**Kick-off: deep-sea work ROV with two-arm tooling skid**

Operators of cabled seabed observatories service their stations from chartered ships, with their own technicians. They need a light work ROV that plugs cables, carries instruments and films the work at 2,500 m. We plan six vehicles a year. Building one should cost no more than €200,000.

**Handling**
- Without its arms it must fit 1.3 m long, 0.8 m wide and 1.15 m high, to enter the customers' launch cage.
- Ready to dive it may weigh 300 kg in air. In sea water it floats level within 5°, 0 to 2 kg light.
- The lifting point takes a two-tonne bow shackle and 7.5 kN upward. The tether may pull aft with 10 kN.

**Tether and cage (existing)**
- The tether is 17 mm thick with 24 cores of 0.75 mm², rated 600 V. Three cores are the data link's pair and drain.
- The cage supplies 400 V and has room for motor drives.

**Movement**
- At least 700 N ahead, 300 N sideways with heading held, and 200 N vertically.

**Work**
- Two arms with five movements each, grip included. Each reaches at least 0.7 m from its mounting face and carries 10 kg at full reach.
- Each jaw holds a 19 mm ISO 13628-8 handle bar with at least 600 N.
- If power is lost, the arms stay where they are.

**Seeing and sensing**
- A main camera that tilts at least 50° up and down, a camera on one arm, four lamps, a scanning sonar, and acoustic positioning against seabed transponders.
- Heading, depth and water temperature.

**Service**
- The tooling skid must come off from outside with hand tools.
- Any thruster, and the control electronics, must come out without dismantling the frame.
- The vehicle lives in salt water and on a wet deck.

Processes and suppliers are open.

# The design

**What the dive demands**

Three loads size most of the vehicle. At 2,500 m the sea presses with about 25 MPa. A 10 kg load at full reach weighs 98 N, which the weakest arm joint must lift together with the arm. The tether pulls aft with 10 kN, high above the frame.

Pressure decides the first rule: whatever tolerates oil sits in oil at sea pressure, in thin housings. Apart from cameras, lamps, laser, beacon and sensors, which come in housings of their own, only the control board, its power supply and the video multiplexer stay dry.

**A frame that carries its own weight**

A welded aluminium frame would be stiff, but it needs foam to float it and a welding jig. Plates of 20 mm polypropylene float by themselves and don't corrode. They are routed from sheet without tooling, which suits six a year and the cost aim. Two sides, two decks and a post form the upper frame. The skid is built the same way in HDPE.

Four 5 mm stainless brackets join the two. Their twelve lower screws free the skid from outside once its six cables are unplugged and their ties on the vehicle cut, while the upper rows go on holding the lower deck. Epoxy syntactic foam fills the top and the skid's free bays.

**Five thrusters, because the tether has 21 power cores**

Five three-phase thrusters take 15 cores, a pump three, the instrument supply two and earth one. A sixth thruster would have no cores. So four thrusters lie level and one stands upright.

Each should give 255 N at 2000 rpm. The ideal jet needs about 0.53 kW for that through a 144 mm propeller with a 48 mm hub, and the shaft gives 4.8 N m × 209 rad/s = 1.0 kW. The aft pair is turned 15° off the long axis and the fore pair 40°:

- Ahead: 2 × 255 × (cos 15° + cos 40°) = 883 N, before losses in the frame.
- Sideways: 2 × 255 × sin 40° + 2 × 124 × sin 15° = 392 N, with the aft pair eased to hold heading.

A dry motor would need a shaft seal against 250 bar. Here the motor runs in oil that a spring keeps 0.35 to 0.7 bar above the sea, so one lip seal is enough at any depth. The motor drives directly, without a gearbox. Housings are turned from 6061; propellers and ducts are sintered from PA12, which needs no mould.

**One cylinder for six hinges**

Electric arms would need ten sealed drives. Hydraulics need one pump on three cores, and seat valves that hold the load when current fails.

The port arm stands upright. The starboard arm lies on its side, so its slew joint does the lifting. That is the worst case: 98 N × 0.56 m = 55 N m, plus about 19 N m for the arm in air, 74 N m in all.

A 25 mm bore with a 12 mm rod has 378 mm² on the rod side. At 120 bar that is 4.5 kN, or 4.15 kN after an allowance for seal friction. With pins 174 and 42 mm from the hinge and a 60 mm stroke, the lever is never below 26 mm, so the joint has at least 108 N m. The same cylinder serves slew, shoulder and elbow on both arms, which keeps the count of different parts and spares low.

Six cylinders at 15 mm/s take 2.7 l/min. Jaws and wrists add about 0.8, within the pump's 4 l/min. Relief cartridges at 140 bar let a struck arm give way.

**A wrist that turns without end**

Hoses across a turning wrist would limit its travel. Instead, oil for the jaw passes through two grooves in a stainless spindle, between three rotary seals. The spindle is also the jaw's cylinder. A gerotor motor gives 15 N m, of which the seals take about 5.

The jaw piston pulls with 2.95 kN. At the handle bar each finger presses with 2.95 / 2 × 23 / 37 = 0.92 kN before friction in pins and slots; I count on 0.7 kN.

**The one dry room**

The pod is a 6061 tube, 176 mm outside and 140 mm inside, with a domed end and a flat cap. Its weakest ring is the outer O-ring groove in the spigots of dome and cap, with radii of 69.2 and 60 mm. Hoop stress there is at most 2 × 25 × 69.2² / (69.2² − 60²) = 201 MPa, against a yield of about 275 MPa.

All the pod's electronics hang on the cap and come out with it, while the tube stays strapped to the deck.

**Keeping 400 V away from signals**

The tether's tails end in an oil-filled junction box. Its 400 V leads go straight to power connectors in the aft half. The termination board, in the forward half, carries only 24 V and signals, and the link passes a 4 kV isolator first. Each voltage has its own plug key or shell. Ten hoses serve each arm; six of them run on in a spiral wrap under the shoulder.

**Lifting and towing through one beam**

An aluminium beam of 30 × 80 mm spans the frame under the foam. Lifting with 7.5 kN bends it to 42 MPa at the eye's screw holes. The tether is worse: 10 kN, 44 mm off centre, gives 1.8 kN m across the thin side, or 203 MPa at the same holes if the eye's fork gave no support. Pulling 200 mm above the beam's middle, it adds 53 MPa of shear by twist: 223 MPa together, against a yield of about 275 MPa. End plates with long feet pass the twist to the deck, because the side plates' screw holes alone would crush.

**Camera view**

The camera's line of sight crosses the tilt axis, so its weight hardly loads the actuator. A bought worm drive of 10 N m turns it ±60° and holds it without a brake.

**Building and servicing it**

1. The arm beam and the floats round it go onto the open skid floor, then the arms, which are built on the bench. Valves, pump and hoses follow, then one side, the back, the large skid float and the other side.
2. The lower deck takes pod, fore thrusters and junction box; the upper deck arrives loaded. Frame sides, lift beam and floats close the frame.
3. The vehicle is lowered onto the skid, the tether's socket is bolted on, and the oil is filled and bled.

The aft thrusters leave astern with their straps. The fore pair unscrews from above and leaves by the bow. The vertical one is drawn up its well once the tether's socket is unbolted.

**Check against the brief**

- **Depth:** to be tested. The pod's rings hold on calculation; its flat cap, with nine ports, is still to be calculated. The link isolator's gas arrester lies in oil at 25 MPa and needs a rating for it. Cameras, lamps, laser, sonar and beacon are specified for 3,000 m. So are the temperature probe and the potted compass, because plain versions of both carry no depth rating.
- **Size:** met, 1,165 × 719 × 1,007 mm against 1,300 × 800 × 1,150, over lamps, screw heads and lifting eye.
- **Mass:** to be weighed. The parts add up to 216 kg; with dense foam, oil and cables I estimate 269 kg.
- **Trim:** to be tested. Without the wrist brakes I expect just under 1 kg of lift, and level within 2°; two brakes could use that lift up.
- **Lifting and tether pull:** the eye's 20 mm hole takes the shackle's 16 mm pin. The beam holds on calculation; the whole path is to be proof-loaded.
- **Tether and cage:** met for the tether; all 24 cores are used, so none is spare. Whether five inverters and their filters fit the cage must be checked.
- **Thrust:** 883, 392 and 255 N calculated, to be tested.
- **Reach:** met on the shorter arm, 0.80 m to the fingertips and 0.76 m to the point where the 10 kg is taken.
- **Payload:** the joints have 108 N m against 74; the links are to be proof-loaded.
- **Grip:** 0.7 kN expected, to be tested.
- **Holding without power:** missed at the wrist, the rest to be tested. Valve seats hold the hinges and jaws, but a loaded wrist may creep as oil leaks through its motor. Each wrist needs a brake that sets itself when power is lost; its weight must go into the arm's load and the trim. Its torque, its release and its place are still to be worked out, for the elbow cylinder's eye turns less than 5 mm behind the motor.
- **Camera tilt:** met, ±60° against ±50°.
- **Instruments:** met but for positioning, which is missed. The beacon hangs head down, so it hears seabed transponders but not the ship. It has no cable, so its position must come through the transponders, and ordinary ones only answer. A transceiver with the same depth rating and a cable to the junction box must replace it and be tested, at the price of one more connector there. Still to be worked out are that connector's place among the ten round the termination board, its header on the board and the cable's way past the camera.
- **Service:** met, as described above.
- **Salt water and wet deck:** not shown. Plastics, stainless steel, anodising and zinc anodes serve it, but the compensator caps, the camera cradle and the lamp spacers lack anodes and must get them, and the zinc's life is to be worked out.
- **Cost:** not costed. Tool-free processes, plastic plates and the single cylinder size serve it. Quotes must show whether it keeps to €200,000.

Two points stay open. Hovering with 10 kg at full reach would pitch the vehicle about 30°. The customers must say whether such loads may be handled only landed or with the other arm holding on; if not, it needs ballast that shifts with the load. The vertical thruster also sits about 114 mm behind the centre of gravity. The level pairs, 132 mm apart in height, must work against each other to cancel its pitch, which costs thrust ahead. If 700 N is wanted while climbing too, its well must move forward.

The model below still lacks the wrist brakes, the cabled transceiver and those anodes. I won't release it until all are in.

design.py (build123d, millimetres) builds the pieces and their assembly, and ends with product, the parts list, where each made piece names the folder of its shop programs. Its other words: bodies: what moves as one, the first standing still; joins: how the copies of a body hold; joints: a tree, each at 0 in the pose drawn; loops: pins that close a linkage; order: each copy with the way it comes from, and how far; show: about six seconds of the product at work; yearly: how many are made in a year; spec: the ratings, loads, sizes and flows of such a product; drives: what moves each axis; tools: tool points with their payload; balances: it walks, flies, swims or balances; harnesses: wires and cables with their ends, holds and runs, cut to length. Part 1 of 5:

FILE: design.py
"""Deep-sea work ROV: open frame, five thrusters, and a tooling skid with two five-function hydraulic arms."""
import math
from contextlib import contextmanager

from build123d import *


# x is forward, y to port, z up.
X, Y, Z = Vector(1, 0, 0), Vector(0, 1, 0), Vector(0, 0, 1)
SIDES = (-1, 1)  # starboard, port

# Metric screws
PITCH = {3: 0.5, 4: 0.7, 5: 0.8, 6: 1, 8: 1.25, 10: 1.5, 12: 1.5, 16: 1.5, 20: 1.5, 28: 1.5}
CLEARANCE = {3: 3.4, 4: 4.5, 5: 5.5, 6: 6.6, 8: 9, 10: 11}
HEAD_D = {3: 5.5, 4: 7, 5: 8.5, 6: 10, 8: 13, 10: 16}
KEY = {3: 2.5, 4: 3, 5: 4, 6: 5, 8: 6, 10: 8}
BUTTON = {4: (7.6, 2.2, 2.5), 5: (9.5, 2.75, 3), 6: (10.5, 3.3, 4), 8: (14, 4.4, 5)}  # head diameter, height, key
WASHER = {5: (5.3, 10, 1), 6: (6.4, 12, 1.6), 8: (8.4, 16, 1.6), 10: (10.5, 20, 2)}  # bore, diameter, thickness
SEAT = 10.5  # depth of an M8 washer's seat in a plastic plate
NUT = {5: (8, 4.7, 6.2), 6: (10, 5.2, 7), 8: (13, 6.8, 9.2), 10: (16, 8.4, 11.4)}  # across flats, thread length, height
PRESS_NUT_D, PRESS_NUT_L = 12, 17  # knurled M8 nuts, captive in the plastic plates
DOWEL_HOLES = {6: (6.2, 6.02), 10: (10.2, 10.02)}  # over a pair of pressed dowels: the drilled one has room for their pitch to stray, the reamed one locates

# Frame and skid plates
PLATE = 20
EDGE_R = 3
OUTER = 350  # half the width over the side plates
INNER = OUTER - PLATE
BARREL_NUT_Y = 300
SKID_H = 278
SKID_MID, SKID_HOLE_Z = 22, 137
SKID_HOLES = ((160, 76), (304, 144), (450, 76))  # distance from the middle, diameter
FLOOR_SCREWS = [-487 + 161 * k for k in range(6)] + [399]
BACK_AT, BACK_LEAN, BACK_H, BACK_SCREW = (-526, 174), 11.4, 100, 30
BULKHEAD_OUT, BULKHEAD_Z, BULKHEAD_SCREW = 206, 186, 44
SKID_FLOAT_H, TONGUE_H, TONGUE_L = 90, 70, 8
SKID_FLOAT_STEP = 202
BOW_X, BOW_SCREWS, FLOAT_NUT_Z = (240, 394), ((335, -130), (335, 200)), 50
NOSE_X, NOSE_T, NOSE_Y, NOSE_SCREWS = 566, 117, (-101.5, 16.5), (450, 535)
PAD_Z = 141
TRIM_X, TRIM_Y, TRIM_SCREW = -535, (-170, -60, 50), 30  # lead weights
ANODE_T, SMALL_ANODE, ANODE_STUD = 12, 25, 5
BRACKET_X, BRACKET_PITCH, BRACKET_DROP, BRACKET_T = (-177, 290), 116, 46, 5
LOWER_DECK, UPPER_DECK, FRAME_TOP = 293, 640, 757  # undersides of the decks
LOWER_TOP, UPPER_TOP = LOWER_DECK + PLATE, UPPER_DECK + PLATE
LOWER_ROW, UPPER_ROW = LOWER_DECK + PLATE / 2, UPPER_DECK + PLATE / 2
BRACKET_SCREWS = [x + BRACKET_PITCH * k for x in BRACKET_X for k in (-1, 0, 1)]
PILLAR_SCREW = 64
UPPER_SCREWS = [-260 + 110 * k for k in range(8)]
SPARE_HOLES = ((534, 632), (527, 591), (91, 338), (344, 330))  # for a dive's own gear
PILOT_HOLES = ((130, 442), (106, 407), (231, 330), (280, 330), (7, 708), (33, 708), (108, 712), (134, 712))
DECK_HOLES, DECK_BOLT = [(x, s * 320) for x in (277, 426) for s in SIDES], (457, 250)
DECK_WAYS = ((-250, 255), (340, -288))
NOTCH_X, FLOAT_NOTCH_X, NOTCH_Y = 300, 385, 110  # camera notch in the upper deck and the front float
BEAM_X, BEAM_TOP, BEAM_SCREWS = BRACKET_SCREWS[-1], 272, (-260, -130, 0, 130, 260)
KNEE_Y, KNEE_FLOOR_SCREWS, KNEE_BEAM_SCREWS = 314, (460, 530), (60, 140, 220)
TRIM_FLOAT_W, TRIM_FLOAT_T, TRIM_FLOAT_SEAT, TRIM_FLOAT_SCREW = 224, 48, 62, 40
TRIM_FLOATS = [(190, z) for z in (PLATE + 0.5 + TRIM_FLOAT_T / 2, BEAM_TOP - TRIM_FLOAT_T / 2)]

# Floats and lifting point
FLOAT_TOP, FLOAT_SEAM, FLOAT_LEAN = 822, 70, 12
FLOAT_H = FLOAT_TOP - UPPER_TOP
CROWN_H, CROWN_RAMP, CROWN_X = FLOAT_H + 52, 65, 270  # their height in the middle
FLOAT_NOSE, FLOAT_TAIL, FLOAT_CORNER = 545, -310, 8
REAR_BOLTS = [(x, s * y) for x, y in ((-230, 115), (20, 270)) for s in SIDES]
FRONT_BOLTS = [(x, s * y) for x, y in ((100, 275), (327, 247)) for s in SIDES]
BOLT_WELL = 42  # depth of the washer seats below the height of the floats' edges
LIFT_SCREWS = ((20, 708), (76, 681), (84, 725), (121, 712))
LIFT_X, LIFT_H, LIFT_T, LIFT_END, LIFT_TOES = 140, 80, 30, 15, (-40, 258)
LIFT_Z = UPPER_TOP + LIFT_H / 2
LIFT_END_SCREWS, EYE_SCREWS, LIFT_DOWELS = ([LIFT_Z + s * away for s in SIDES] for away in (10, 15, 30))
EYE_T, EYE_W, EYE_HEAD_T, SHACKLE_X, SHACKLE_Z = 40, 96, 18, 117, 975
TETHER_D, GRIP_Z, GRIP_R, GRIP_T, GRIP_H, GRIP_L = 17, 900, 24, 14, 84, 60  # the tether's socket and its foot
GRIP_CONE, GRIP_BOOT = ((9.5, 45), (19, -45), (19, -60)), -80  # its bore, and where the tails leave
GRIP_SCREWS = [(a * 18, b * 33) for a in SIDES for b in SIDES]  # along the tether and across it

# Thrusters: z runs from the cap's face to the propeller
MOTOR_D, CAP_D, CAP_L, CAP_SCREW_R = 100, 105, 40, 46.3
STATOR_D, STATOR_BORE, ROTOR_BORE, STACK, STACK_END = 85, 63, 51, 46, 144
REAR_BEARING_Z, FRONT_BEARING_Z, SHIM, SOCKET_Z, OIL_Z = 13, 156, 0.5, 28, 66
NOSE_Z, NOSE_D, SPOKE_Z, SPOKE_L, SPOKE_PAD, SPOKE_R = 236, 56, 224, 47, 73.34, 83
PROP_D, PROP_PITCH, HUB_Z, HUB_L = 144, 144, 238, 32
TRACK_Z, LIP_Z, LIP_W = 216, 225.5, 7  # the shaft's ceramic sleeve, and its seal
BLEED_Z = (58, 150)  # at the crown of the rooms on both sides of the stator
CIRCLIP_Z = LIP_Z + LIP_W + 0.8
DUCT_Z, DUCT_L, DUCT_D = 212, 80, 184
CLAMP_Z, CLAMP_W, CLAMP_SCREW, PINCH_X = 92, 25, 38, -62
TALL, SHORT, FORE, UPRIGHT = 93, 62, 102, 160  # from the axis to the foot of a clamp or saddle, or to the back of the upright one
SADDLE_Z, SADDLE_W, SADDLE_EAR, STRAP_BOLT, STRAP_TAB = (68, 128), 60, 14, 60, 12
SADDLE_ROWS, SADDLE_SCREW, EAR_SCREW, SADDLE_NUT = (SADDLE_Z[0] + PLATE / 2, SADDLE_Z[1] - PLATE / 2), 12, 65, TALL - 18
SADDLE_SCREWS = {"aft": [(TALL, s * SADDLE_SCREW, z) for s in SIDES for z in SADDLE_ROWS],
                 "fore": [(FORE - SADDLE_EAR, s * EAR_SCREW, z) for s in SIDES for z in (80, 118)],
                 "vertical": [(x, s * SADDLE_SCREW, SADDLE_Z[0]) for s in SIDES for x in (110, 146)]}
PEG_D, PEG_L, PEG_OUT, PEG_Z = 10, 20, 3.5, 106
AFT_CAP, AFT_ANGLE = (-32, 294), 15
FORE_CAP, FORE_ANGLE = (280, 54), 40  # their jets leave by the rear windows, between pod and pillar
WELL_X, WELL_CAP_Z, WELL_D, GUARD_T = -10, UPPER_TOP + SADDLE_Z[1], DUCT_D + 10, 8  # vertical thruster, motor up
GUARD_SCREWS, JET_WAY = [(s * 20, s * 20) for s in SIDES], 82  # half the width of its jet's way through deck and skid
POST_X, POST_W, POST_SCREW = 120, 60, 18

# Electronics pod, dry at 25 MPa: z runs from the dome's joint to port
POD_X, POD_Y, POD_R, POD_SEAT, POD_L = -167, -235, 88, 72, 370
POD_SPIGOT, POD_ROOM, POD_CAP_T, POD_RIM_T, POD_SCREW_Z, POD_SCREW_R = 40, 60, 44, 20, 8, 81.5
POD_MOUTH, POD_MOUTH_L, POD_CONE = 74, 13, 7.5  # the O-rings pass the screw holes untouched, and a 15 degree cone squeezes them
STRAP_Y, STRAP_SCREW, STRAP_EAR, POD_GROOVE = 100, 109, 20, POD_R - 1.5
POD_GROOVES, POD_PEG_OUT = [s * STRAP_Y - POD_Y for s in SIDES], 3
POD_SCREWS = [(POD_X + a * STRAP_SCREW, b * STRAP_Y) for a in SIDES for b in SIDES]
CHASSIS_X, CHASSIS_W, CHASSIS_L, CHASSIS_FOOT, DISC_T, BOARD_GAP, BOARD_T = (-5, 7), 84, 115, 10, 3, 8, 1.6
POD_SOCKETS = {"trunk": (47, 0), "wrist camera": (42, 32), "port lower lamp": (17, -42), "port upper lamp": (17, -14),
               "port valves": (17, 14), "starboard valves": (17, 42)}
POD_SUPPLY, POD_VENT, POD_RELIEF, POD_ANODE, POD_PROBE = (-42, 0), (-34, -31), (-34, 31), (-10, 0), (-55, 0)

# Junction box and its rail
RAIL_X, RAIL_Z, RAIL_T, RAIL_SCREWS, BOX_SCREWS = (120, 528), 470, 10, (137, 512), (222, 282)
BOX_AT, BOX_L, BOX_W, BOX_H, BOX_WALL, ROOF_T, LID_T = (320, -255, 446), 240, 130, 56, 14, 12, 10  # the lid is underneath, where it can be taken off
GASKET_T, GASKET_W, REBATE = 1.5, 3.5, 1.2  # a lid lands on metal with its gasket squeezed by a fifth
LID_SCREWS = [(x, s * (BOX_W - BOX_WALL) / 2) for x in (-111, -36, 36, 111) for s in SIDES]
BOX_LEG, LEG_D = (130, 50), 16
TETHER_SOCKET, BOX_PLUG, BOX_EARTH = (-85, 22), (60, 0), (-64, -11)
TETHER_SPIGOT, TETHER_FLANGE, TETHER_MOUTH, TETHER_SCREWS = 40, 6, 26, [(a * 21, b * 21) for a in SIDES for b in SIDES]
LINK_SOCKET, ISOLATOR_AT, ISOLATOR_SCREW, ISOLATOR_T = (-46, -13), (-84, -34), 14, 12
BOX_OIL, BOX_ANODE, BOX_PROBE = (-20, BOX_W / 2, 20), (40, BOX_W / 2, BOX_H / 2), (BOX_L / 2 - BOX_WALL, 15, 5)
POWER_SOCKETS = {"vertical": (-46, 39), "starboard fore": (-20, 39), "port fore": (-20, 13), "port aft": (-46, 13),
                 "transformer": (-20, -13), "pump": (-20, -39), "starboard aft": (-46, -39)}
SIGNAL_SOCKETS = {"trunk": (13, 40), "camera": (44, 38), "probe": (69, 38), "tilt": (94, 38), "laser": (9, 10), "depth gauge": (9, -15),
                  "compass": (9, -40), "sonar": (34, -38), "starboard lower lamp": (59, -38), "starboard upper lamp": (84, -38)}
COMPASS_AT, COMPASS_SCREW = (-94, -42), 16
TRANSFORMER_AT, TRANSFORMER_SCREW_R = (-452, 135), 48

# Compensators
COMP_L, COMP_BORE, COMP_FLOOR, COMP_CAP, SPRING_L, SPRING_SEAT = 125, 84, 10, 16, 70, 31
COMP_FLANGE_R, COMP_FLANGE_Z, COMP_RECESS, COMP_RING_T, COMP_SCREW_R = 60, 116, 5, 5, 55
BEAD_GROOVE, BEAD_H, BEAD_ROOM = (44.2, 49), 4, 3.2  # its radii; the bead's height, free and with the cap home
COMP_X, COMP_Y, COMP_CLAMP = 150, (70, 195, -70), 60
COMP_PORT_R, LEVEL_D, LEVEL_HOLE, LEVEL_SEAT = 25, 8, 7.91, 5
SKID_COMP_X, RESERVE_AT, PUMP_X, PUMP_CLAMP_Y = -450, (-433, 265), -330, 110

# Valve packs: z runs from the manifold's valve face down into the tub
PACK_X, PACK_Y, PACK_L, PACK_W, PACK_WALL, TUB_H = 160, 95, 214, 176, 14, 77
MANIFOLD_W, MANIFOLD_H, MANIFOLD_RIM = 140, 36, 16
STATIONS = [34 * k for k in range(-2, 3)]
VALVE_L, VALVE_H, VALVE_SCREW, VALVE_SEAT = 143, 40, 30, 32  # size NG3, with both solenoids
GALLERY_Y, GALLERY_Z, SERVICE_X, SERVICE_Z = 20, -14, 8, -28
PACK_SCREWS = [(x, s * (PACK_W - PACK_WALL) / 2) for x in (-97, -17, 17, 97) for s in SIDES]
TUB_SCREWS = [(x, s * (PACK_W - PACK_WALL) / 2) for x in (-70, 70) for s in SIDES]
TUB_SOCKET_Z, RELIEF_Y = 55, -52
SERVICES = [x + s * SERVICE_X for x in STATIONS for s in SIDES]

# Cameras, lamps and sensors
TILT_AT, TILT_POSE, HANGER_SCREWS, TILT_SCREW_R = (440, 545), 30, (448, 488), 24
CAMERA_Y, CAMERA_D, LASER_Y, LASER_UP, LASER_D, CRADLE_T, CRADLE_END = -42, 62, 55, 22, 20, 30, 108
LAMPS = {"starboard upper lamp": (526, -1, 450), "starboard lower lamp": (476, -1, 345), "port upper lamp": (530, 1, 530), "port lower lamp": (514, 1, 426)}
LAMP_Y, LAMP_BOSS = 262, 36
SONAR_AT, SONAR_SCREW = (470, -258), 20
BEACON_AT = (468, 172)
PROBE_AT, PROBE_UP, PROBE_D, PROBE_SCREW = (412, 228), 32, 20, 18
GAUGE_AT = (172, 545)

# Arms: x along the link, y along the shoulder and elbow pins
ARMS = {  # place on the beam, roll about x, slew, shoulder, elbow and finger angle, side of the wrist ports
    "port": dict(y=218, z=140, roll=0, slew=0, shoulder=24, elbow=38, finger=12, ports=1),
    "starboard": dict(y=-250, z=90, roll=-90, slew=-2, shoulder=-4, elbow=12, finger=3, ports=-1),
}
SLEW_RANGE, SHOULDER_RANGE, ELBOW_RANGE, FINGER_RANGE = (-45, 45), (-28, 62), (-48, 42), (-2, 30)  # the pistons bottom a degree beyond
FLANGE_T, FLANGE_BOLT, CHEEK_SCREWS, CHEEK_DOWELS = 15, 40, (-20, 20), (-53, 0)
SLEW_X, KNUCKLE_L, UPPER_ARM_L = 200, 62, 255
LINK_W, LINK_GAP, ARM_T, FORE_T, PIN_D = 60, 62.4, 12, 6, 12
BUSH_D, BUSH_L, SLEEVE_L, LEAD_IN = 14, 10, {"Short sleeve": 11.7, "Long sleeve": 18.7}, 0.5
PIN_LOCK = 24.75  # from the middle of a lever pin to its set screw
LEVER, ANCHOR = 42, 174  # from a hinge to its cylinder's two pins
SLEW_LUG, SHOULDER_LUG, ELBOW_LUG = -79.4, 104, 62.5  # direction of each lever
SLEW_ANCHOR, ELBOW_ANCHOR = (-169, -41), (110, 96)
ARM_POSTS = ((212, 0), (98, 61))
WRIST_UP, BLOCK_X, BLOCK_L, BLOCK_H, BOSS_H, BOSS_OUT = 22, 72, 50, 80, 52, 66
FORE_SCREWS = [(x, s * 33) for x in (18, 38) for s in SIDES]  # from the wrist block's rear face and axis
BELLY_T, BELLY_X, BELLY_SCREW = 3, 97, 19
SPINDLE_D, COLLAR_D, COLLAR_L, COLLAR_SCREW = 36, 58, 16, 17.5
PILOT_D, PILOT_H, SPINDLE_FLANGE, THRUST_T = 42, 3, 4, 1
MOTOR_FLANGE, MOTOR_ROW, MOTOR_STUB, PORT_OUT = 12, 16, 10, 56
MOTOR_SCREWS = [(a * 31, b * MOTOR_ROW) for a in SIDES for b in SIDES]
OIL_WAYS = ((-21, 12), (-7, 12.5), (7, 39), (21, 12))  # motor, jaw opens, jaw shuts, motor: height, distance along
MOTOR_PORTS, PORT_RECESS = [(x, MOTOR_ROW) for x, _ in OIL_WAYS[::3]], 1.15  # for 4 x 1.5 O-rings
WEEP_AT = (0, -21)  # between the spindle's bore and the motor's flat
UNION_SEALS, JAW_BORE, JAW_GLAND_Z, JAW_ROD_L, JAW_PISTON_L = (5, 26, 45.5), 22, 41, 109, 16.5
WRIST_GUIDES, JAW_STEP, JAW_CONE = (19.5, 62.5), 10, 2
HEAD_Z, HEAD_L, HEAD_H, HEAD_W, HEAD_SLOT, KEEPER_T = 100, 52, 70, 50, 25, 1.5
HEAD_SCREWS = [(a * 12.7, b * 7) for a in SIDES for b in SIDES]
FLAG_SCREWS = ((19, 11), (19, 19))
FINGER_Z, FINGER_UP, FINGER_T, FINGER_SLOT = 127, 23, 4, -105
FINGER_L = {"port": 102, "starboard": 82}
FINGER_STAY = {side: (length - 36, -6) for side, length in FINGER_L.items()}
NOTCH_AT, NOTCH_DEPTH, HOLLOW_Y = (32.5, -15.5), 8.5, -15
FINGER_GAPS = (16, 7)  # between the plates of the outer and of the inner finger
PIVOT_GRIP, FINGER_GRIP = LINK_GAP + 2 * ARM_T, HEAD_W + 2 * KEEPER_T
ARM_CAMERA_D, ARM_CAMERA_DROP = 26, 22
# Plastic bushes part each link from the next, so each has its own anode
KNUCKLE_ANODE, PLATE_ANODE, CHEEK_ANODE = (26, LINK_W / 2, -8), (134, 24), (24, -4)
BLOCK_ANODE, HEAD_ANODE, BARREL_ANODE = 12, (-HEAD_H / 2, 19, 16), (17.5, 0, 1)

# Tie mounts: where each one's screw is, and the cable's heading
TIE_SADDLE, TIE_H, TIE_TAB = 12, 9, 2
UPPER_TIES = {"aft 1": (270, -165, 145), "aft 2": (165, -172, 180), "aft 3": (72, -102, 100), "aft 4": (68, 70, 105),
              "starboard aft 1": (120, -308, 180), "starboard aft 2": (42, -250, 120), "camera": (286, -112, 90),
              "fore 1": (335, -165, 115), "fore 2": (272, -10, 85), "oil 1": (-30, 114, 190), "oil 2": (-180, 10, 270)}
FLOOR_TIES = {"pump 2": (125, -312, 180), "pump 3": (-60, -312, 180), "pump 4": (-205, -312, 180)}
LOWER_TIES = {"port 1": (-35, 318, 0), "port 2": (205, 318, 0), "port 3": (350, 318, 0)}
UNDER_TIES = {"wrist camera 1": (-150, 280, 0), "wrist camera 2": (10, 290, 0), "wrist camera 3": (200, 285, 0)}
BOX_TIES = {"pump 1": ((15, -BOX_W / 2, 8), -Y), "lamps": ((BOX_L / 2, -48, 34), X)}
BULKHEAD_TIE, BACK_TIE, CHEEK_TIE, ARM_TIE = (0, -170), (32, -122), (-95, -22), (150, -4)

# Hinge cylinders: z runs from the rear pin toward the rod
OIL_BAR, PORT_BAR = 120, 140  # settings of the pump's relief valve, and of those behind the seat valves, which let a struck arm give way and refill the other side of its pistons from the tub
CYL_D, CYL_BORE, ROD_D, BARREL_L, GLAND_Z, CYL_PORTS = 38, 25, 12, 111, 90, (15.5, 87)
GROOVE_W, GROOVE_DEPTH = 2.65, 1.6  # for 2 mm O-rings
GUIDE_W, GUIDE_T, GUIDE_GAP = 3.8, 1.55, 0.1  # ISO 10766 guide rings, and how far they keep metal from metal
SEAL_W, SEAL_T = 2.2, 2.45  # ISO 7425 grooves of the sliding and turning seals
WIPER_D, WIPER_W = 18, 3.5
PISTON_GUIDE_Z, PISTON_SEAL_Z, ROD_GUIDE_Z, ROD_SEAL_Z, GLAND_SEAL_Z, GLAND_HEAD = 5.5, 10.2, 7, 15, 4, 6
ROD_L, PISTON_L, EYE_D, EYE_L = 133, 18, 24, 24


# ---------------------------------------------------------------- sketch and feature helpers

def polar(r, angle):
    return r * math.cos(math.radians(angle)), r * math.sin(math.radians(angle))


def circle_of(r, count, start=0):
    return [polar(r, start + 360 * k / count) for k in range(count)]


def lifted(points, z):
    return [(x, y, z) for x, y in points]


def rect(x0, y0, x1, y1, r=0):
    return [(x0, y0, r), (x1, y0, r), (x1, y1, r), (x0, y1, r)]


def centred(length, width, r=0):
    return rect(-length / 2, -width / 2, length / 2, width / 2, r)


def both_sides(half):
    """Corners on one side of the x axis, followed by their mirror image."""
    return [*half, *[(c[0], -c[1], *c[2:]) for c in reversed(half)]]


def both_hands(half):
    """The same about the y axis."""
    return [*half, *[(-c[0], *c[1:]) for c in reversed(half)]]


def outline(corners):
    """A sketch face through corners (x, y, size); a positive size rounds the corner, a negative one chamfers it."""
    points, spans, edges = [Vector(c[0], c[1]) for c in corners], [], []
    for k, (corner, p) in enumerate(zip(corners, points)):
        size = corner[2] if len(corner) > 2 else 0
        back, on = (points[k - 1] - p).normalized(), (points[(k + 1) % len(points)] - p).normalized()
        half = math.acos(max(-1, min(1, back.dot(on)))) / 2
        leg = size / math.tan(half) if size > 0 else -size
        crown = p + (back + on).normalized() * (size / math.sin(half) - size) if size > 0 else None
        spans.append((p + back * leg, crown, p + on * leg))
    for k, (start, crown, end) in enumerate(spans):
        edges.append(Edge.make_line(spans[k - 1][2], start))
        if start != end:
            edges.append(Edge.make_line(start, end) if crown is None else Edge.make_three_point_arc(start, crown, end))
    return Face(Wire(edges))


def pad(corners, z0, z1, plane=Plane.XY, mode=Mode.ADD):
    """Extrudes an outline from z0 to z1 along the plane's normal."""
    extrude(plane.offset(z0) * outline(corners), z1 - z0, dir=plane.z_dir, mode=mode)


def pocket(corners, z0, z1, plane=Plane.XY):
    pad(corners, z0, z1, plane, Mode.SUBTRACT)


def spin(corners, mode=Mode.ADD):
    """Revolves an outline of (radius, z) about z."""
    revolve(Plane.XZ * outline(corners), Axis.Z, mode=mode)


def groove(r0, r1, z, width):
    spin(rect(r0, z - width / 2, r1, z + width / 2), Mode.SUBTRACT)


def relief(r, z, width, depth):
    """A shallow ring in a bore, with 18 degree flanks: a seal that is pushed past doesn't touch the cross hole in it."""
    flank = width / 2 + 3 * depth
    spin([(r, z - flank), (r + depth, z - width / 2), (r + depth, z + width / 2), (r, z + flank), (r - 1, z)], Mode.SUBTRACT)


def boss(points, way, d, length, mode=Mode.ADD):
    with Locations(*[Plane(p, z_dir=way) for p in points]):
        Cylinder(d / 2, length, align=(Align.CENTER, Align.CENTER, Align.MIN), mode=mode)


def bore(points, way, d, depth):
    """Through holes, or blind ones with a flat floor."""
    boss(points, way, d, depth, Mode.SUBTRACT)


def drill(points, way, d, depth):
    """Blind holes that end in a drill's point."""
    bore(points, way, d, depth)
    with Locations(*[Plane(Vector(p) + way * depth, z_dir=way) for p in points]):
        Cone(d / 2, 0, 0.3 * d, align=(Align.CENTER, Align.CENTER, Align.MIN), mode=Mode.SUBTRACT)


def tap(points, way, m, depth):
    drill(points, way, round(m - PITCH[m] + 0.01, 1), depth + 2 * PITCH[m])
    bore(points, way, m, depth)


def counterbore(points, way, m, through, seat=None):
    bore(points, way, CLEARANCE[m], through)
    bore(points, way, HEAD_D[m] + 1, seat or m + 1)


def lead_in(points, way, d):
    with Locations(*[Plane(p, z_dir=way) for p in points]):
        Cone(d / 2 + LEAD_IN, d / 2 - LEAD_IN, 2 * LEAD_IN, align=(Align.CENTER, Align.CENTER, Align.MIN), mode=Mode.SUBTRACT)


def pin_holes(points, way, d, through):
    """Reamed through, with a lead-in at both ends."""
    bore(points, way, d, through)
    lead_in(points, way, d)
    lead_in([Vector(p) + way * through for p in points], -way, d)


def washer_seats(points, way):
    bore(points, way, CLEARANCE[8], PLATE)
    bore(points, way, WASHER[8][1] + 0.5, SEAT)


def hexagon(across, z0, z1, mode=Mode.ADD):
    pad(circle_of(across / math.sqrt(3), 6), z0, z1, mode=mode)


def tie_holes(points, way):
    tap(points, way, 4, 9.5)


def anode_hole(at, way):
    tap([at], way, 4, ANODE_STUD + 1.5)


def barrel_nut_holes(xs):
    for s in SIDES:
        bore([(x, s * BARREL_NUT_Y) for x in xs], Z, 12.2, PLATE)
        drill([(x, s * INNER, PLATE / 2) for x in xs], -s * Y, CLEARANCE[8], 43)


def jet_way(x):
    return rect(x - JET_WAY, -JET_WAY, x + JET_WAY, JET_WAY, 70)


def frame_at(origin, z=Z, x=None):
    return Plane(origin, x_dir=x, z_dir=z).location


def radial(angle):
    return Vector(*polar(1, angle))


# ---------------------------------------------------------------- skid

def make_skid_side():
    with BuildPart() as side:
        pad([(-571, 0, 5), (572, 0, 5), (572, SKID_H, 30), (-515, SKID_H, 30)], 0, PLATE)
        for away, d in SKID_HOLES:
            bore([(SKID_MID + s * away, SKID_HOLE_Z) for s in SIDES], Z, d, PLATE)
        pocket([(SKID_MID - 26, 59, 16), (SKID_MID + 26, 59, 16), (SKID_MID + 72, 224, 16), (SKID_MID - 72, 224, 16)], 0, PLATE)
        fillet(side.edges().filter_by(Plane.XY), EDGE_R)
        bore([(x, PLATE / 2) for x in FLOOR_SCREWS] + [(BEAM_X, LOWER_ROW - BRACKET_DROP)], Z, CLEARANCE[8], PLATE)
        bore([(x, LOWER_ROW - BRACKET_DROP) for x in BRACKET_SCREWS[:-1]], Z, PRESS_NUT_D, PLATE)
        bore([Vector(BACK_AT) + radial(90 - BACK_LEAN) * s * BACK_SCREW for s in SIDES], Z, CLEARANCE[8], PLATE)
        bore([(SKID_MID + a * BULKHEAD_OUT, BULKHEAD_Z + b * BULKHEAD_SCREW) for a in SIDES for b in SIDES], Z, CLEARANCE[6], PLATE)
    return side.part


def make_skid_floor():
    with BuildPart() as floor:
        pad(rect(-560, -INNER, 568, INNER), 0, PLATE)
        pocket(rect(-230, -220, PACK_X - PACK_L / 2, 220, 50), 0, PLATE)  # lets the vertical thruster's wash through
        barrel_nut_holes(FLOOR_SCREWS)
        screws = [(BEAM_X, y) for y in BEAM_SCREWS] + [(x, KNEE_Y) for x in KNEE_FLOOR_SCREWS]
        screws += [(PACK_X + x, s * PACK_Y + y) for x, y in TUB_SCREWS for s in SIDES]
        screws += [(x + s * CLAMP_SCREW, y) for x, y in ((PUMP_X, -PUMP_CLAMP_Y), (PUMP_X, PUMP_CLAMP_Y), (SKID_COMP_X, 0)) for s in SIDES]
        screws += [(RESERVE_AT[0], RESERVE_AT[1] + s * CLAMP_SCREW) for s in SIDES]
        screws += [(TRANSFORMER_AT[0] + x, TRANSFORMER_AT[1] + y) for x, y in circle_of(TRANSFORMER_SCREW_R, 3)]
        screws += [*BOW_SCREWS, *[(x, y) for x in NOSE_SCREWS for y in NOSE_Y], *[(TRIM_X, y + s * TRIM_SCREW) for y in TRIM_Y for s in SIDES]]
        washer_seats(screws, Z)
        tie_holes([(x, y, PLATE) for x, y, _ in FLOOR_TIES.values()], -Z)
    return floor.part


def make_skid_back():
    with BuildPart() as back:
        pad(centred(BACK_H, 2 * INNER), 0, PLATE)
        for s in SIDES:
            tap([(k * BACK_SCREW, s * INNER, PLATE / 2) for k in SIDES], -s * Y, 8, 24)
        tie_holes([(*BACK_TIE, PLATE)], -Z)
    return back.part


def make_skid_bulkhead():
    with BuildPart() as bulkhead:
        pad(centred(2 * BULKHEAD_SCREW + 16, 2 * INNER), 0, PLATE)
        pocket(centred(TONGUE_H + 1, 2 * OUTER), PLATE - TONGUE_L, PLATE)
        for s in SIDES:
            tap([(k * BULKHEAD_SCREW, s * INNER, PLATE / 2) for k in SIDES], -s * Y, 6, 18)
        bore([BULKHEAD_TIE], Z, 4, PLATE)  # M4
    return bulkhead.part


def make_skid_float():
    """Its tongues slide into the bulkheads' grooves; its bay passes the vertical thruster's wash."""
    half, wide = BULKHEAD_OUT - PLATE / 2 - 0.5, INNER - 0.5
    with BuildPart() as block:
        pad(centred(2 * half, 2 * wide), -SKID_FLOAT_H / 2, SKID_FLOAT_H / 2)
        pad(centred(2 * (half + TONGUE_L), 2 * wide), -TONGUE_H / 2, TONGUE_H / 2)
        pad(rect(-half, -295, half, 262), 0, LOWER_DECK - 3 - BULKHEAD_Z)
        for s in SIDES:
            pocket(rect(-OUTER, s * (wide - 3), OUTER, s * OUTER), SKID_FLOAT_STEP - BULKHEAD_Z, SKID_H)
        pocket(jet_way(WELL_X - SKID_MID), -SKID_H, SKID_H)
    return block.part


def make_bow_float():
    """Fills the bay behind the arm beam, round the valve packs and both hose bundles; z runs forward."""
    with BuildPart() as block:
        pad([(-190, PLATE), (300, PLATE), (300, 75), (80, 75, 12), (80, 200, 12), (270, 200), (270, LOWER_DECK - 3), (-255, LOWER_DECK - 3), (-255, 235), (-190, 235, 12)], *BOW_X)
        pocket(rect(-OUTER, 0, OUTER, 137), BOW_X[0], PACK_X + PACK_L / 2 + 7)
        for x, y in BOW_SCREWS:
            drill([(y, FLOAT_NUT_Z, BOW_X[1])], -Z, 12.2, BOW_X[1] - x + PLATE / 2)
            drill([(y, PLATE, x)], Y, CLEARANCE[8], 43)
    return block.part


def make_nose_float():
    """Two of these between the arms carry the arms' weight in water; the heel reaches into the beam's window."""
    face = BEAM_X + PLATE / 2 + 1
    with BuildPart() as block:
        pad([(face, PLATE), (NOSE_X, PLATE), (NOSE_X, 238, 20), (470, BEAM_TOP, 60), (face, BEAM_TOP), (face, 234, 12), (face - PLATE, 234), (face - PLATE, 61), (face, 61, 12)], 0, NOSE_T)
        drill([(x, FLOAT_NUT_Z, NOSE_T) for x in NOSE_SCREWS], -Z, 12.2, (NOSE_T + PLATE) / 2)
        drill([(x, PLATE, NOSE_T / 2) for x in NOSE_SCREWS], Y, CLEARANCE[8], 43)
    return block.part


def make_trim_float():
    """One under the port arm's base and one over it, screwed to the beam from ahead; z runs forward."""
    length, screws = NOSE_X - BEAM_X - PLATE / 2, [(s * TRIM_FLOAT_SCREW, 0) for s in SIDES]
    with BuildPart() as block:
        pad(both_hands([(TRIM_FLOAT_W / 2, 0), (TRIM_FLOAT_W / 2, length, 12)]), -TRIM_FLOAT_T / 2, TRIM_FLOAT_T / 2, Plane.XZ)
        bore(screws, Z, CLEARANCE[8], length)
        bore(lifted(screws, TRIM_FLOAT_SEAT), Z, 18, length)
    return block.part


def make_rubbing_pad():
    """Guards the nose float's corner against the starboard arm's hoses."""
    with BuildPart() as guard:
        pad([(-45, -10), (10, -10, 3), (10, 80), (0, 80), (0, 0), (-45, 0)], 0, 25)
        bore([(-2.5, 2.5)], Z, 9, 25)  # corner relief
    return guard.part


def make_trim_weight():
    with BuildPart() as weight:
        pad(centred(45, 102, 4), 0, PLATE)
        bore([(0, s * TRIM_SCREW) for s in SIDES], Z, CLEARANCE[8], PLATE)
    return weight.part


def make_arm_beam():
    with BuildPart() as beam:
        pad(rect(-INNER, PLATE, INNER, BEAM_TOP), 0, PLATE)
        pocket(rect(-175, 45, 135, 250, 15), 0, PLATE)
        pocket(rect(-305, 168, -195, 235, 25), 0, PLATE)
        for arm in ARMS.values():
            bore([(arm["y"] + a * FLANGE_BOLT, arm["z"] + b * FLANGE_BOLT) for a in SIDES for b in SIDES], Z, CLEARANCE[10], PLATE)
        bore([(ARMS["starboard"]["y"], ARMS["starboard"]["z"])], Z, 6, PLATE)  # M6, for the anode
        bore([(KNEE_Y, z) for z in KNEE_BEAM_SCREWS], Z, CLEARANCE[8], PLATE)
        bore([(y + s * TRIM_FLOAT_SCREW, z) for y, z in TRIM_FLOATS for s in SIDES], Z, 8, PLATE)  # M8
        tap([(y, PLATE, PLATE / 2) for y in BEAM_SCREWS], Y, 8, 17)
        for s in SIDES:
            tap([(s * INNER, LOWER_ROW - BRACKET_DROP, PLATE / 2)], -s * X, 8, 18)
    return beam.part


def make_beam_knee():
    """Braces the beam against the port arm's lift."""
    back = BEAM_X + PLATE / 2
    with BuildPart() as knee:
        pad([(back, PLATE), (568, PLATE), (568, BEAM_TOP, 30), (back, BEAM_TOP)], 0, PLATE)
        tap([(x, PLATE, PLATE / 2) for x in KNEE_FLOOR_SCREWS], Y, 8, 22)
        tap([(back, z, PLATE / 2) for z in KNEE_BEAM_SCREWS], X, 8, 24)
    return knee.part


def make_joining_bracket():
    with BuildPart() as bracket:
        pad([(-130, -58, 6), (130, -58, 6), (140, 21, 18), (95, 21, 8), (95, 5, 5), (106, 5, 3), (106, -2, 3), (58, -2, 30), (14, 21, 30),
             (-136, 19, 10), (-136, 2, 4), (-128, -5, 4), (-137, -14, 6)], 0, BRACKET_T)
        pocket([(-105, -44, 4), (-105, 6, 42), (-12, 6, 28), (-12, -44, 4)], 0, BRACKET_T)
        pocket([(11, -44, 4), (11, -4, 10), (30, -4, 20), (58, -18, 25), (105, -18, 4), (105, -44, 4)], 0, BRACKET_T)
        bore([(k * BRACKET_PITCH, z) for k in (-1, 0, 1) for z in (0, -BRACKET_DROP)], Z, CLEARANCE[8], BRACKET_T)
    return bracket.part


# ---------------------------------------------------------------- frame and floats

def make_frame_side():
    sill = 340
    with BuildPart() as side:
        pad([(-312, SKID_H, 6), (477, SKID_H, 6), (556, 405, 500), (558, 668, 30), (420, FRAME_TOP, 250), (-277, FRAME_TOP, 12), (-370, 372, 250)], 0, PLATE)
        pocket([(-278, sill, 25), (-15, sill, 40), (150, 490, 250), (160, UPPER_DECK, 45), (-274, UPPER_DECK, 18), (-314, 415, 170)], 0, PLATE)
        pocket([(114, sill, 12), (438, sill, 25), (504, 445, 300), (514, UPPER_DECK, 18), (204, UPPER_DECK, 22), (180, 500, 500)], 0, PLATE)
        fillet(side.edges().filter_by(Plane.XY), EDGE_R)
        screws = [(x, UPPER_ROW) for x in UPPER_SCREWS] + [(x, LOWER_ROW) for x in (*BRACKET_SCREWS, PILLAR_SCREW)]
        screws += [*LIFT_SCREWS, GAUGE_AT, *[(x, RAIL_Z) for x in RAIL_SCREWS], *[(x, z) for x, _, z in LAMPS.values()]]
        bore(screws, Z, CLEARANCE[8], PLATE)
        bore(SPARE_HOLES, Z, CLEARANCE[6], PLATE)
        bore(PILOT_HOLES, Z, 4, PLATE)
    return side.part


def thruster_frames():
    """Each thruster's place: z from cap to propeller, x upward, or aft on the vertical one."""
    frames = {}
    for s, side in zip(SIDES, ("starboard", "port")):
        frames[f"{side} aft"] = frame_at((AFT_CAP[0], s * AFT_CAP[1], UPPER_DECK - TALL), radial(180 + s * AFT_ANGLE), Z)
        frames[f"{side} fore"] = frame_at((FORE_CAP[0], s * FORE_CAP[1], LOWER_TOP + FORE), radial(180 - s * FORE_ANGLE), Z)
    frames["vertical"] = frame_at((WELL_X, 0, WELL_CAP_Z), -Z, -X)
    return frames


def saddle_screws(which):
    """Where the screws of the aft, fore or vertical saddles meet their deck."""
    spots = [(frame * Pos(*p)).position for name, frame in thruster_frames().items() if name.endswith(which) for p in SADDLE_SCREWS[which]]
    return [(p.X, p.Y) for p in spots]


def make_lower_deck():
    with BuildPart() as deck:
        pad(both_sides([(-318, INNER), (488, INNER), (488, 190, 20), (355, 190, 30)]), 0, PLATE)
        pocket(jet_way(WELL_X), 0, PLATE)
        barrel_nut_holes([*BRACKET_SCREWS, PILLAR_SCREW])
        bore(saddle_screws("fore") + POD_SCREWS, Z, PRESS_NUT_D, PLATE)
        screws = [(POST_X + s * POST_SCREW, 0) for s in SIDES]
        washer_seats([*screws, (BOX_AT[0] + BOX_LEG[0], BOX_AT[1] + BOX_LEG[1])], Z)
        for s in SIDES:  # windows for the pod's straps
            pocket(rect(POD_X - 56, s * STRAP_Y - 13, POD_X + 56, s * STRAP_Y + 13, 6), 0, PLATE)
        bore([(PROBE_AT[0], PROBE_AT[1] + s * PROBE_SCREW) for s in SIDES], Z, CLEARANCE[8], PLATE)
        bore([DECK_BOLT], Z, CLEARANCE[6], PLATE)
        bore(DECK_WAYS, Z, 60, PLATE)  # cables to the skid
        tie_holes([(x, y, PLATE) for x, y, _ in LOWER_TIES.values()], -Z)
        tie_holes([(x, y) for x, y, _ in UNDER_TIES.values()], Z)
    return deck.part


def make_upper_deck():
    with BuildPart() as deck:
        pad(both_sides([(-290, INNER), (530, INNER), (530, NOTCH_Y, 18), (NOTCH_X, NOTCH_Y, 20)]), 0, PLATE)
        bore([(WELL_X, 0)], Z, DUCT_D + 4, PLATE)
        for s in SIDES:
            pocket(rect(185, s * 195, 297, s * 278, 18), 0, PLATE)
            pocket(rect(358, s * 205, 428, s * 278, 25), 0, PLATE)
            bore([(-45, s * 195)], Z, 120, PLATE)
        barrel_nut_holes(UPPER_SCREWS)
        bore(DECK_HOLES, Z, CLEARANCE[6], PLATE)
        bore(REAR_BOLTS + FRONT_BOLTS, Z, CLEARANCE[10], PLATE)
        bore(saddle_screws("vertical"), Z, PRESS_NUT_D, PLATE)
        screws = saddle_screws("aft") + [(POST_X + s * POST_SCREW, 0) for s in SIDES] + [(COMP_X, y + s * CLAMP_SCREW) for y in COMP_Y for s in SIDES]
        screws += [(x, s * (NOTCH_Y + PLATE / 2)) for x in HANGER_SCREWS for s in SIDES]
        screws += [BEACON_AT, *[(SONAR_AT[0], SONAR_AT[1] + s * SONAR_SCREW) for s in SIDES]]
        washer_seats(lifted(screws, PLATE), -Z)
        tie_holes([(x, y) for x, y, _ in UPPER_TIES.values()], Z)
    return deck.part


def make_centre_post():
    with BuildPart() as post:
        pad(rect(-POST_W / 2, LOWER_TOP, POST_W / 2, UPPER_DECK), 0, PLATE)
        for end, way in ((LOWER_TOP, Y), (UPPER_DECK, -Y)):
            tap([(s * POST_SCREW, end, PLATE / 2) for s in SIDES], way, 8, 22)
    return post.part


def float_block(profile, bolts):
    """The side profile across the frame, its corners blended and its shoulders drawn in above the side plates, with the seats of its bolts."""
    half, crease = INNER - 0.5, FRAME_TOP - UPPER_TOP
    pad(profile, -half, half, Plane.XZ)
    side = [(half, 0), (half, crease), (half - FLOAT_LEAN, FLOAT_H, 12), (half - FLOAT_LEAN - CROWN_RAMP, CROWN_H, 60)]
    pad(both_hands(side), FLOAT_TAIL - 1, FLOAT_NOSE + 1, Plane.YZ, Mode.INTERSECT)
    pad(rect(FLOAT_TAIL, -half, FLOAT_NOSE, half, FLOAT_CORNER), 0, CROWN_H, mode=Mode.INTERSECT)
    for s in SIDES:  # room for the lift beam's end plates
        pocket(rect(LIFT_TOES[0] - 12, s * (INNER - LIFT_END - 2), LIFT_TOES[1] + 12, s * OUTER, 12), 0, LIFT_H + 2)
    bore(bolts, Z, 12, FLOAT_H)
    bore(lifted(bolts, FLOAT_H - BOLT_WELL), Z, 36, CROWN_H)


def make_front_float():
    with BuildPart() as block:
        float_block([(FLOAT_SEAM + 1, 0), (FLOAT_NOSE, 0), (FLOAT_NOSE, 70, 20), (452, FLOAT_H - 6, 130), (CROWN_X, CROWN_H, 130), (FLOAT_SEAM + 1, CROWN_H)], FRONT_BOLTS)
        pocket(both_sides([(FLOAT_NOTCH_X, NOTCH_Y, 20), (FLOAT_NOSE, NOTCH_Y, 12), (FLOAT_NOSE, NOTCH_Y + 30), (FLOAT_NOSE + 30, NOTCH_Y + 30)]), 0, CROWN_H)
        pocket(rect(LIFT_X - LIFT_T / 2 - 2, -INNER, LIFT_X + LIFT_T / 2 + 2, INNER), 0, LIFT_H + 2)
        pocket(rect(0, -EYE_T / 2 - 2, LIFT_X + EYE_W / 2 + 18, EYE_T / 2 + 2, 12), 0, CROWN_H)  # the lifting eye
        pocket(rect(0, 0, SHACKLE_X + GRIP_L / 2 + 5, 125, 12), GRIP_Z - GRIP_H / 2 - 3 - UPPER_TOP, CROWN_H)  # the foot of the tether's socket, and a key for its screws
        bore([(WELL_X, 0)], Z, WELL_D, CROWN_H)
        bore([(BOX_AT[0] + TETHER_SOCKET[0], BOX_AT[1] + TETHER_SOCKET[1])], Z, 70, CROWN_H)  # the way of the tether's tails
        bore([(FLOAT_NOSE, 255, 38)], -X, 25, 30)
    return block.part


def make_rear_float():
    with BuildPart() as block:
        float_block([(FLOAT_TAIL, 0), (FLOAT_SEAM - 1, 0), (FLOAT_SEAM - 1, CROWN_H), (FLOAT_TAIL + CROWN_RAMP, CROWN_H, 60), (FLOAT_TAIL, FLOAT_H, 16)], REAR_BOLTS)
        bore([(WELL_X, 0)], Z, WELL_D, CROWN_H)
        pocket(rect(WELL_X - UPRIGHT - 6, -SADDLE_W / 2 - 3, WELL_X, SADDLE_W / 2 + 3, 12), 0, CROWN_H)  # the vertical thruster's saddle
        pocket(rect(WELL_X - 22, -185, WELL_X + 22, 0, 12), 0, CROWN_H)  # its plug and cable
        pocket(rect(WELL_X, -62, LIFT_X, 62), 0, CROWN_H)
    return block.part


def make_well_guard():
    """Keeps slack tether out of the vertical thruster, on whose cap it is screwed."""
    with BuildPart() as guard:
        with BuildSketch():
            Circle(DUCT_D / 2 - 2)
            with GridLocations(40, 40, 5, 5):
                Rectangle(37.5, 37.5, mode=Mode.SUBTRACT)
        extrude(amount=GUARD_T)
        spin(rect(DUCT_D / 2 - 3, 0, DUCT_D / 2 + 1, GUARD_T))
        boss(lifted(GUARD_SCREWS, -3), Z, 11, GUARD_T + 3)
        bore(lifted(GUARD_SCREWS, -3), Z, CLEARANCE[4], GUARD_T + 3)
    return guard.part


def make_lift_beam():
    half = INNER - LIFT_END
    with BuildPart() as beam:
        pad(rect(-half, UPPER_TOP, half, UPPER_TOP + LIFT_H), 0, LIFT_T)
        bore([(0, z) for z in EYE_SCREWS], Z, 10.5, LIFT_T)
        for s in SIDES:
            tap([(s * half, z, LIFT_T / 2) for z in LIFT_END_SCREWS], -s * X, 8, 22)
            for z, d in zip(LIFT_DOWELS, DOWEL_HOLES[10]):
                drill([(s * half, z, LIFT_T / 2)], -s * X, d, 22)
    return beam.part


def make_lift_end_plate():
    """Dowels take the beam's twist, and the toes pass it to the deck. The same plate serves both ends, so the beam's screws have a seat on each face."""
    top, (aft, fore) = UPPER_TOP + LIFT_H, LIFT_TOES
    with BuildPart() as plate:
        pad([(aft, UPPER_TOP, 5), (fore, UPPER_TOP, 5), (fore, UPPER_TOP + 20, 5), (LIFT_X + 35, top, 20), (aft + 60, top, 20), (aft, UPPER_TOP + 20, 5)], 0, LIFT_END)
        pin_holes([(LIFT_X, z) for z in LIFT_DOWELS], Z, 9.98, LIFT_END)
        bore(LIFT_SCREWS, Z, 8, LIFT_END)  # M8
        screws = [(LIFT_X, z) for z in LIFT_END_SCREWS]
        bore(screws, Z, CLEARANCE[8], LIFT_END)
        bore(screws, Z, 15, 5)
        bore(lifted(screws, LIFT_END), -Z, 15, 5)
    return plate.part


def make_lifting_eye():
    """Straddles the lift beam, and stands edge-on to the tether's pull; its head leans aft toward the centre of mass. x = 0 in the beam's middle."""
    half, slot, foot, seat, neck = EYE_W / 2, LIFT_T / 2 + 0.15, UPPER_TOP + 5, UPPER_TOP + LIFT_H, GRIP_L / 2 + 2
    lean = SHACKLE_X - LIFT_X
    with BuildPart() as eye:
        fork = [(slot, seat, 0), (slot, foot, -1), (half, foot, 6), (half, seat + 30, 60)]
        head = both_hands([(neck, GRIP_Z - GRIP_H / 2 - 10, 60), (neck, SHACKLE_Z + neck, neck - 1)])
        pad([*fork, *[(lean + x, z, r) for x, z, r in head], *[(-x, z, r) for x, z, r in reversed(fork)]], -EYE_T / 2, EYE_T / 2)
        bore([(s * (slot - 3), seat - 3, -EYE_T / 2) for s in SIDES], Z, 12, EYE_T)  # corner reliefs
        for s in SIDES:
            pocket(rect(lean - half, GRIP_Z + GRIP_H / 2 + 4, half, SHACKLE_Z + EYE_W), *sorted((s * EYE_HEAD_T / 2, s * EYE_T)))
        bore([(lean, SHACKLE_Z, -EYE_T / 2)], Z, 20, EYE_T)  # takes a two-tonne bow shackle, EN 13889
        bore([(-half, z) for z in EYE_SCREWS], X, 10.5, EYE_W)
        tap([(lean + x, GRIP_Z + z, -EYE_T / 2) for x, z in GRIP_SCREWS], Z, 8, 20)
        tap([(lean, GRIP_Z, EYE_T / 2)], -Z, 6, 9.5)  # for the anode
    return eye.part


def make_ring_clamp():
    """Slit ring for the 100 mm bodies of pump and compensators."""
    with BuildPart() as clamp:
        with BuildSketch(Plane.XY.offset(-CLAMP_W / 2)) as sketch:
            Circle(MOTOR_D / 2 + 6)
            Rectangle(SHORT, 2 * CLAMP_SCREW + 20, align=(Align.MIN, Align.CENTER))
            Rectangle(6 - PINCH_X, 34, align=(Align.MAX, Align.CENTER))
            fillet(sketch.vertices().filter_by(lambda v: abs(math.hypot(v.X, v.Y) - MOTOR_D / 2 - 6) < 0.01), 4)
            Circle(MOTOR_D / 2, mode=Mode.SUBTRACT)
            Rectangle(MOTOR_D, 7, align=(Align.MAX, Align.CENTER), mode=Mode.SUBTRACT)
        extrude(amount=CLAMP_W)
        tap([(SHORT, s * CLAMP_SCREW) for s in SIDES], -X, 8, 21)
        bore([(PINCH_X, 17)], -Y, CLEARANCE[5], 17)
        bore([(PINCH_X, -17)], Y, 5, 17)  # M5
    return clamp.part


# ---------------------------------------------------------------- thrusters

SPOKES = (50, 170, 290)

def saddle_block(side):
    """A cradle for the housing. Its peg takes thrust and torque, and keeps the bleed screws on top; one cross bolt holds both straps."""
    pad(both_sides([(0, SADDLE_W / 2), *side]), *SADDLE_Z)
    bore([(0, 0)], Z, MOTOR_D, NOSE_Z)
    bore([(STRAP_BOLT, -SADDLE_W / 2, CLAMP_Z)], Y, CLEARANCE[6], SADDLE_W)
    drill([(MOTOR_D / 2 - PEG_OUT, 0, PEG_Z)], X, PEG_D - 0.1, PEG_L)


def make_aft_saddle():
    """Stays under the deck; its thruster comes off with the straps."""
    with BuildPart() as saddle:
        saddle_block([(TALL, SADDLE_W / 2)])
        bore([(SADDLE_NUT, s * SADDLE_SCREW) for s in SIDES], Z, 12.2, NOSE_Z)
        drill(SADDLE_SCREWS["aft"], -X, CLEARANCE[8], 31)
    return saddle.part


def make_fore_saddle():
    """Its ears stand out beyond the motor, so that it is unscrewed from above."""
    with BuildPart() as saddle:
        saddle_block([(FORE - SADDLE_EAR, SADDLE_W / 2, 12), (FORE - SADDLE_EAR, EAR_SCREW + 12, 2), (FORE, EAR_SCREW + 12)])
        bore(SADDLE_SCREWS["fore"], X, CLEARANCE[8], SADDLE_EAR)
    return saddle.part


def make_vertical_saddle():
    """Lies on the upper deck, and is drawn up the well with its thruster."""
    with BuildPart() as saddle:
        saddle_block([(UPRIGHT, SADDLE_W / 2, 8)])
        bore(SADDLE_SCREWS["vertical"], Z, CLEARANCE[8], NOSE_Z)
    return saddle.part


def make_thruster_strap():
    """Two of these go round a housing from its saddle, and a bolt draws their lugs together."""
    outer = MOTOR_D / 2 + 6
    with BuildPart() as strap:
        with BuildSketch(Plane.XY.offset(-CLAMP_W / 2)) as sketch:
            Circle(outer)
            Rectangle(STRAP_BOLT + 12, SADDLE_W + 2 * STRAP_TAB, align=(Align.MIN, Align.CENTER))
            Rectangle(6 - PINCH_X, 34, align=(Align.MAX, Align.CENTER))
            fillet(sketch.vertices().filter_by(lambda v: abs(math.hypot(v.X, v.Y) - outer) < 0.01), 4)
            Circle(MOTOR_D / 2, mode=Mode.SUBTRACT)
        extrude(amount=CLAMP_W)
        pocket(rect(-MOTOR_D, -MOTOR_D, MOTOR_D, 3.5), -CLAMP_W, CLAMP_W)
        pocket(rect(0, 0, MOTOR_D, SADDLE_W / 2), -CLAMP_W, CLAMP_W)
        bore([(STRAP_BOLT, 0)], Y, CLEARANCE[6], outer)
        bore([(PINCH_X, 0)], Y, CLEARANCE[5], outer)
    return strap.part


def make_thruster_housing():
    r, seat = MOTOR_D / 2, STATOR_D / 2 + 0.025
    with BuildPart() as housing:
        spin([(seat, CAP_L, -1), (r, CAP_L, -0.5), (r, 175, 25), (NOSE_D / 2, 212), (NOSE_D / 2, NOSE_Z, -4), (13, NOSE_Z, -0.5), (13, LIP_Z),
              (10, LIP_Z), (10, FRONT_BEARING_Z + 11), (14, FRONT_BEARING_Z + 11), (14, FRONT_BEARING_Z + 9), (15.995, FRONT_BEARING_Z + 9),
              (15.995, FRONT_BEARING_Z, -0.5), (41.3, FRONT_BEARING_Z), (41.3, STACK_END), (seat, STACK_END)])
        groove(0, 13.6, CIRCLIP_Z, 1.3)  # DIN 472
        for s in SIDES:
            groove(r - 0.5, r + 1, OIL_Z + s * 9, 1.5)
        tap(lifted(circle_of(CAP_SCREW_R, 4, 45), CAP_L), Z, 4, 12)
        for angle in SPOKES:
            tap([radial(angle) * NOSE_D / 2 + Z * SPOKE_Z], -radial(angle), 5, 10.5)
            drill([radial(angle) * NOSE_D / 2 + Z * SPOKE_Z], -radial(angle), 8.2, 1)  # seat of the spoke's cone
        for out, z in [(s * Y, OIL_Z) for s in SIDES] + [(X, z) for z in BLEED_Z]:  # M5 ports, for the compensator's hose on either side and two bleed screws
            bore([out * r + Z * z], -out, 11, 1)
            bore([out * r + Z * z], -out, 5, 10)
        for s in SIDES:  # for the peg of a saddle above or below
            bore([(s * r, 0, PEG_Z)], -s * X, PEG_D + 0.1, PEG_OUT + 0.5)
    return housing.part


def make_thruster_cap(vertical=False):
    r, spigot = CAP_D / 2, STATOR_D / 2 - 0.025
    with BuildPart() as cap:
        spin([(0, 3), (39, 3), (42, 0), (r, 0, 2), (r, CAP_L, -1), (spigot, CAP_L), (spigot, CAP_L + 14, -1), (36, CAP_L + 14), (36, REAR_BEARING_Z + 8),
              (14, REAR_BEARING_Z + 8, -0.5), (14, REAR_BEARING_Z), (12, REAR_BEARING_Z), (12, REAR_BEARING_Z - 3), (0, REAR_BEARING_Z - 3)])
        groove(40.1, r, CAP_L + 7, 4)
        screws = circle_of(CAP_SCREW_R, 4, 45)
        bore(screws, Z, CLEARANCE[4], CAP_L)
        bore(screws, Z, 7.5, 5)
        bore([(0, r, SOCKET_Z)], -Y, 21, 1.5)
        bore([(0, r, SOCKET_Z)], -Y, 12, 20)  # M12 x 1.5
        if vertical:  # the bearing's pocket is its high point
            bore([(0, 0)], Z, 5, REAR_BEARING_Z)  # M5, to bleed
            tap(lifted(GUARD_SCREWS, 3), Z, 4, 10.5)
    return cap.part


def make_thruster_shaft():
    rotor, end = STACK_END - STACK - 2, HUB_Z + HUB_L
    with BuildPart() as shaft:
        spin([(0, REAR_BEARING_Z), (6, REAR_BEARING_Z, -0.5), (6, REAR_BEARING_Z + 8 + SHIM), (8, REAR_BEARING_Z + 8 + SHIM), (8, rotor - 4), (27, rotor - 4), (27, rotor),
              (ROTOR_BORE / 2 - 0.02, rotor), (ROTOR_BORE / 2 - 0.02, STACK_END + 2, -0.5), (9.5, STACK_END + 2), (9.5, FRONT_BEARING_Z), (7.5, FRONT_BEARING_Z),
              (7.5, TRACK_Z, -0.3), (5.98, TRACK_Z), (5.98, end - 2, -0.3), (5, end - 2), (5, end + 15, -1), (0, end + 15)])
        groove(4, 5.5, end - 0.75, 2.5)
        groove(8, ROTOR_BORE, STACK_END - STACK / 2, STACK - 12)  # the rotor sits on two lands
        bore([(s * 18, 0, STACK_END + 2) for s in SIDES], -Z, 6, STACK + 8)  # through both: oil gets in between them, and air out
        bore([(-6, 0, HUB_Z + 4.5)], X, 5, 12)
    return shaft.part


def make_propeller(hand):
    """Four flat-faced blades of constant pitch, 255 N either way at 2000 rpm in the duct."""
    with BuildPart() as blade:
        for r, chord, thick in ((15, 30, 7), (32, 44, 5.5), (52, 56, 4), (PROP_D / 2 + 1, 64, 3)):
            with BuildSketch(Plane.YZ.offset(r)):
                with Locations((0, HUB_L / 2)):
                    SlotOverall(chord, thick, rotation=hand * math.degrees(math.atan(PROP_PITCH / (2 * math.pi * r))))
        loft()
        Cylinder(PROP_D / 2, 4 * HUB_L, rotation=(0, 0, 180), mode=Mode.INTERSECT)
    with BuildPart() as propeller:
        spin([(6.15, 0), (24, 0), (23, HUB_L, 2), (6.15, HUB_L)])
        with PolarLocations(0, 4, 45):
            add(blade.part)
        pocket(centred(29, 5.3), 0, 7)  # takes the drive pin
    return propeller.part


def make_duct():
    throat = PROP_D / 2 + 2
    with BuildPart() as duct:
        spin([(throat + 6, 0, 6), (DUCT_D / 2 + 0.5, 0, 6), (throat + 5, DUCT_L, 1.2), (throat + 2, DUCT_L, 1.2), (throat, 55), (throat, 20, 40)])
        for angle in SPOKES:
            out, level = radial(angle), Z * (SPOKE_Z - DUCT_Z)
            boss([out * SPOKE_PAD + level], out, 11, 8)
            bore([out * SPOKE_PAD + level], out, CLEARANCE[5], 20)
            bore([out * SPOKE_R + level], out, 10.6, 12)
    return duct.part


def make_spoke():
    with BuildPart() as spoke:
        spin([(2.6, 0), (4, 0), (4, SPOKE_L - 0.6), (3, SPOKE_L), (2.6, SPOKE_L)])
    return spoke.part


def make_stator():
    with BuildPart() as stator:
        spin(rect(STATOR_BORE / 2, 0, STATOR_D / 2, STACK))
        spin(rect(STATOR_BORE / 2 + 1.3, -5.5, STATOR_D / 2 - 2.2, STACK + 5.5, -1.5))  # end windings
    return stator.part


# ---------------------------------------------------------------- electronics pod

DOME_SCREWS = range(30, 360, 60)
CAP_SCREWS, JACK_SCREWS = circle_of(POD_SCREW_R, 6, 30), circle_of(POD_SCREW_R, 2, 60)
POD_SEALS = (26, 34.5)
FOOT_SCREWS, MUX_SCREWS = [(-14, y) for y in (-30, 0, 30)], [(sum(CHASSIS_X) / 2, s * 25) for s in SIDES]
SUPPLY_Z, SUPPLY_L, SUPPLY_T, MUX_T, MUX_LEADS = POD_SPIGOT + 2, 72, 35, 24, (40, 0)
SUPPLY_SCREWS = [(s * 33, z) for s in SIDES for z in (52, 96)]
CONTROL_BOARD, CONTROL_Z = (92, CHASSIS_W, 3), 66  # length, width, corner; its middle
CONTROL_SCREWS = [(a * 41, b * 37) for a in SIDES for b in SIDES]


def pod_spigot():
    """144 H8/f7 with two 3.53 mm O-rings."""
    r, step = POD_SEAT - 0.04, POD_MOUTH_L - 0.5
    spin([(POD_ROOM, 0), (POD_MOUTH - 0.1, 0), (POD_MOUTH - 0.1, step), (r, step + POD_CONE), (r, POD_SPIGOT, -1), (POD_ROOM, POD_SPIGOT)])
    for z in POD_SEALS:
        groove(POD_SEAT - 2.8, POD_R, z, 4.5)
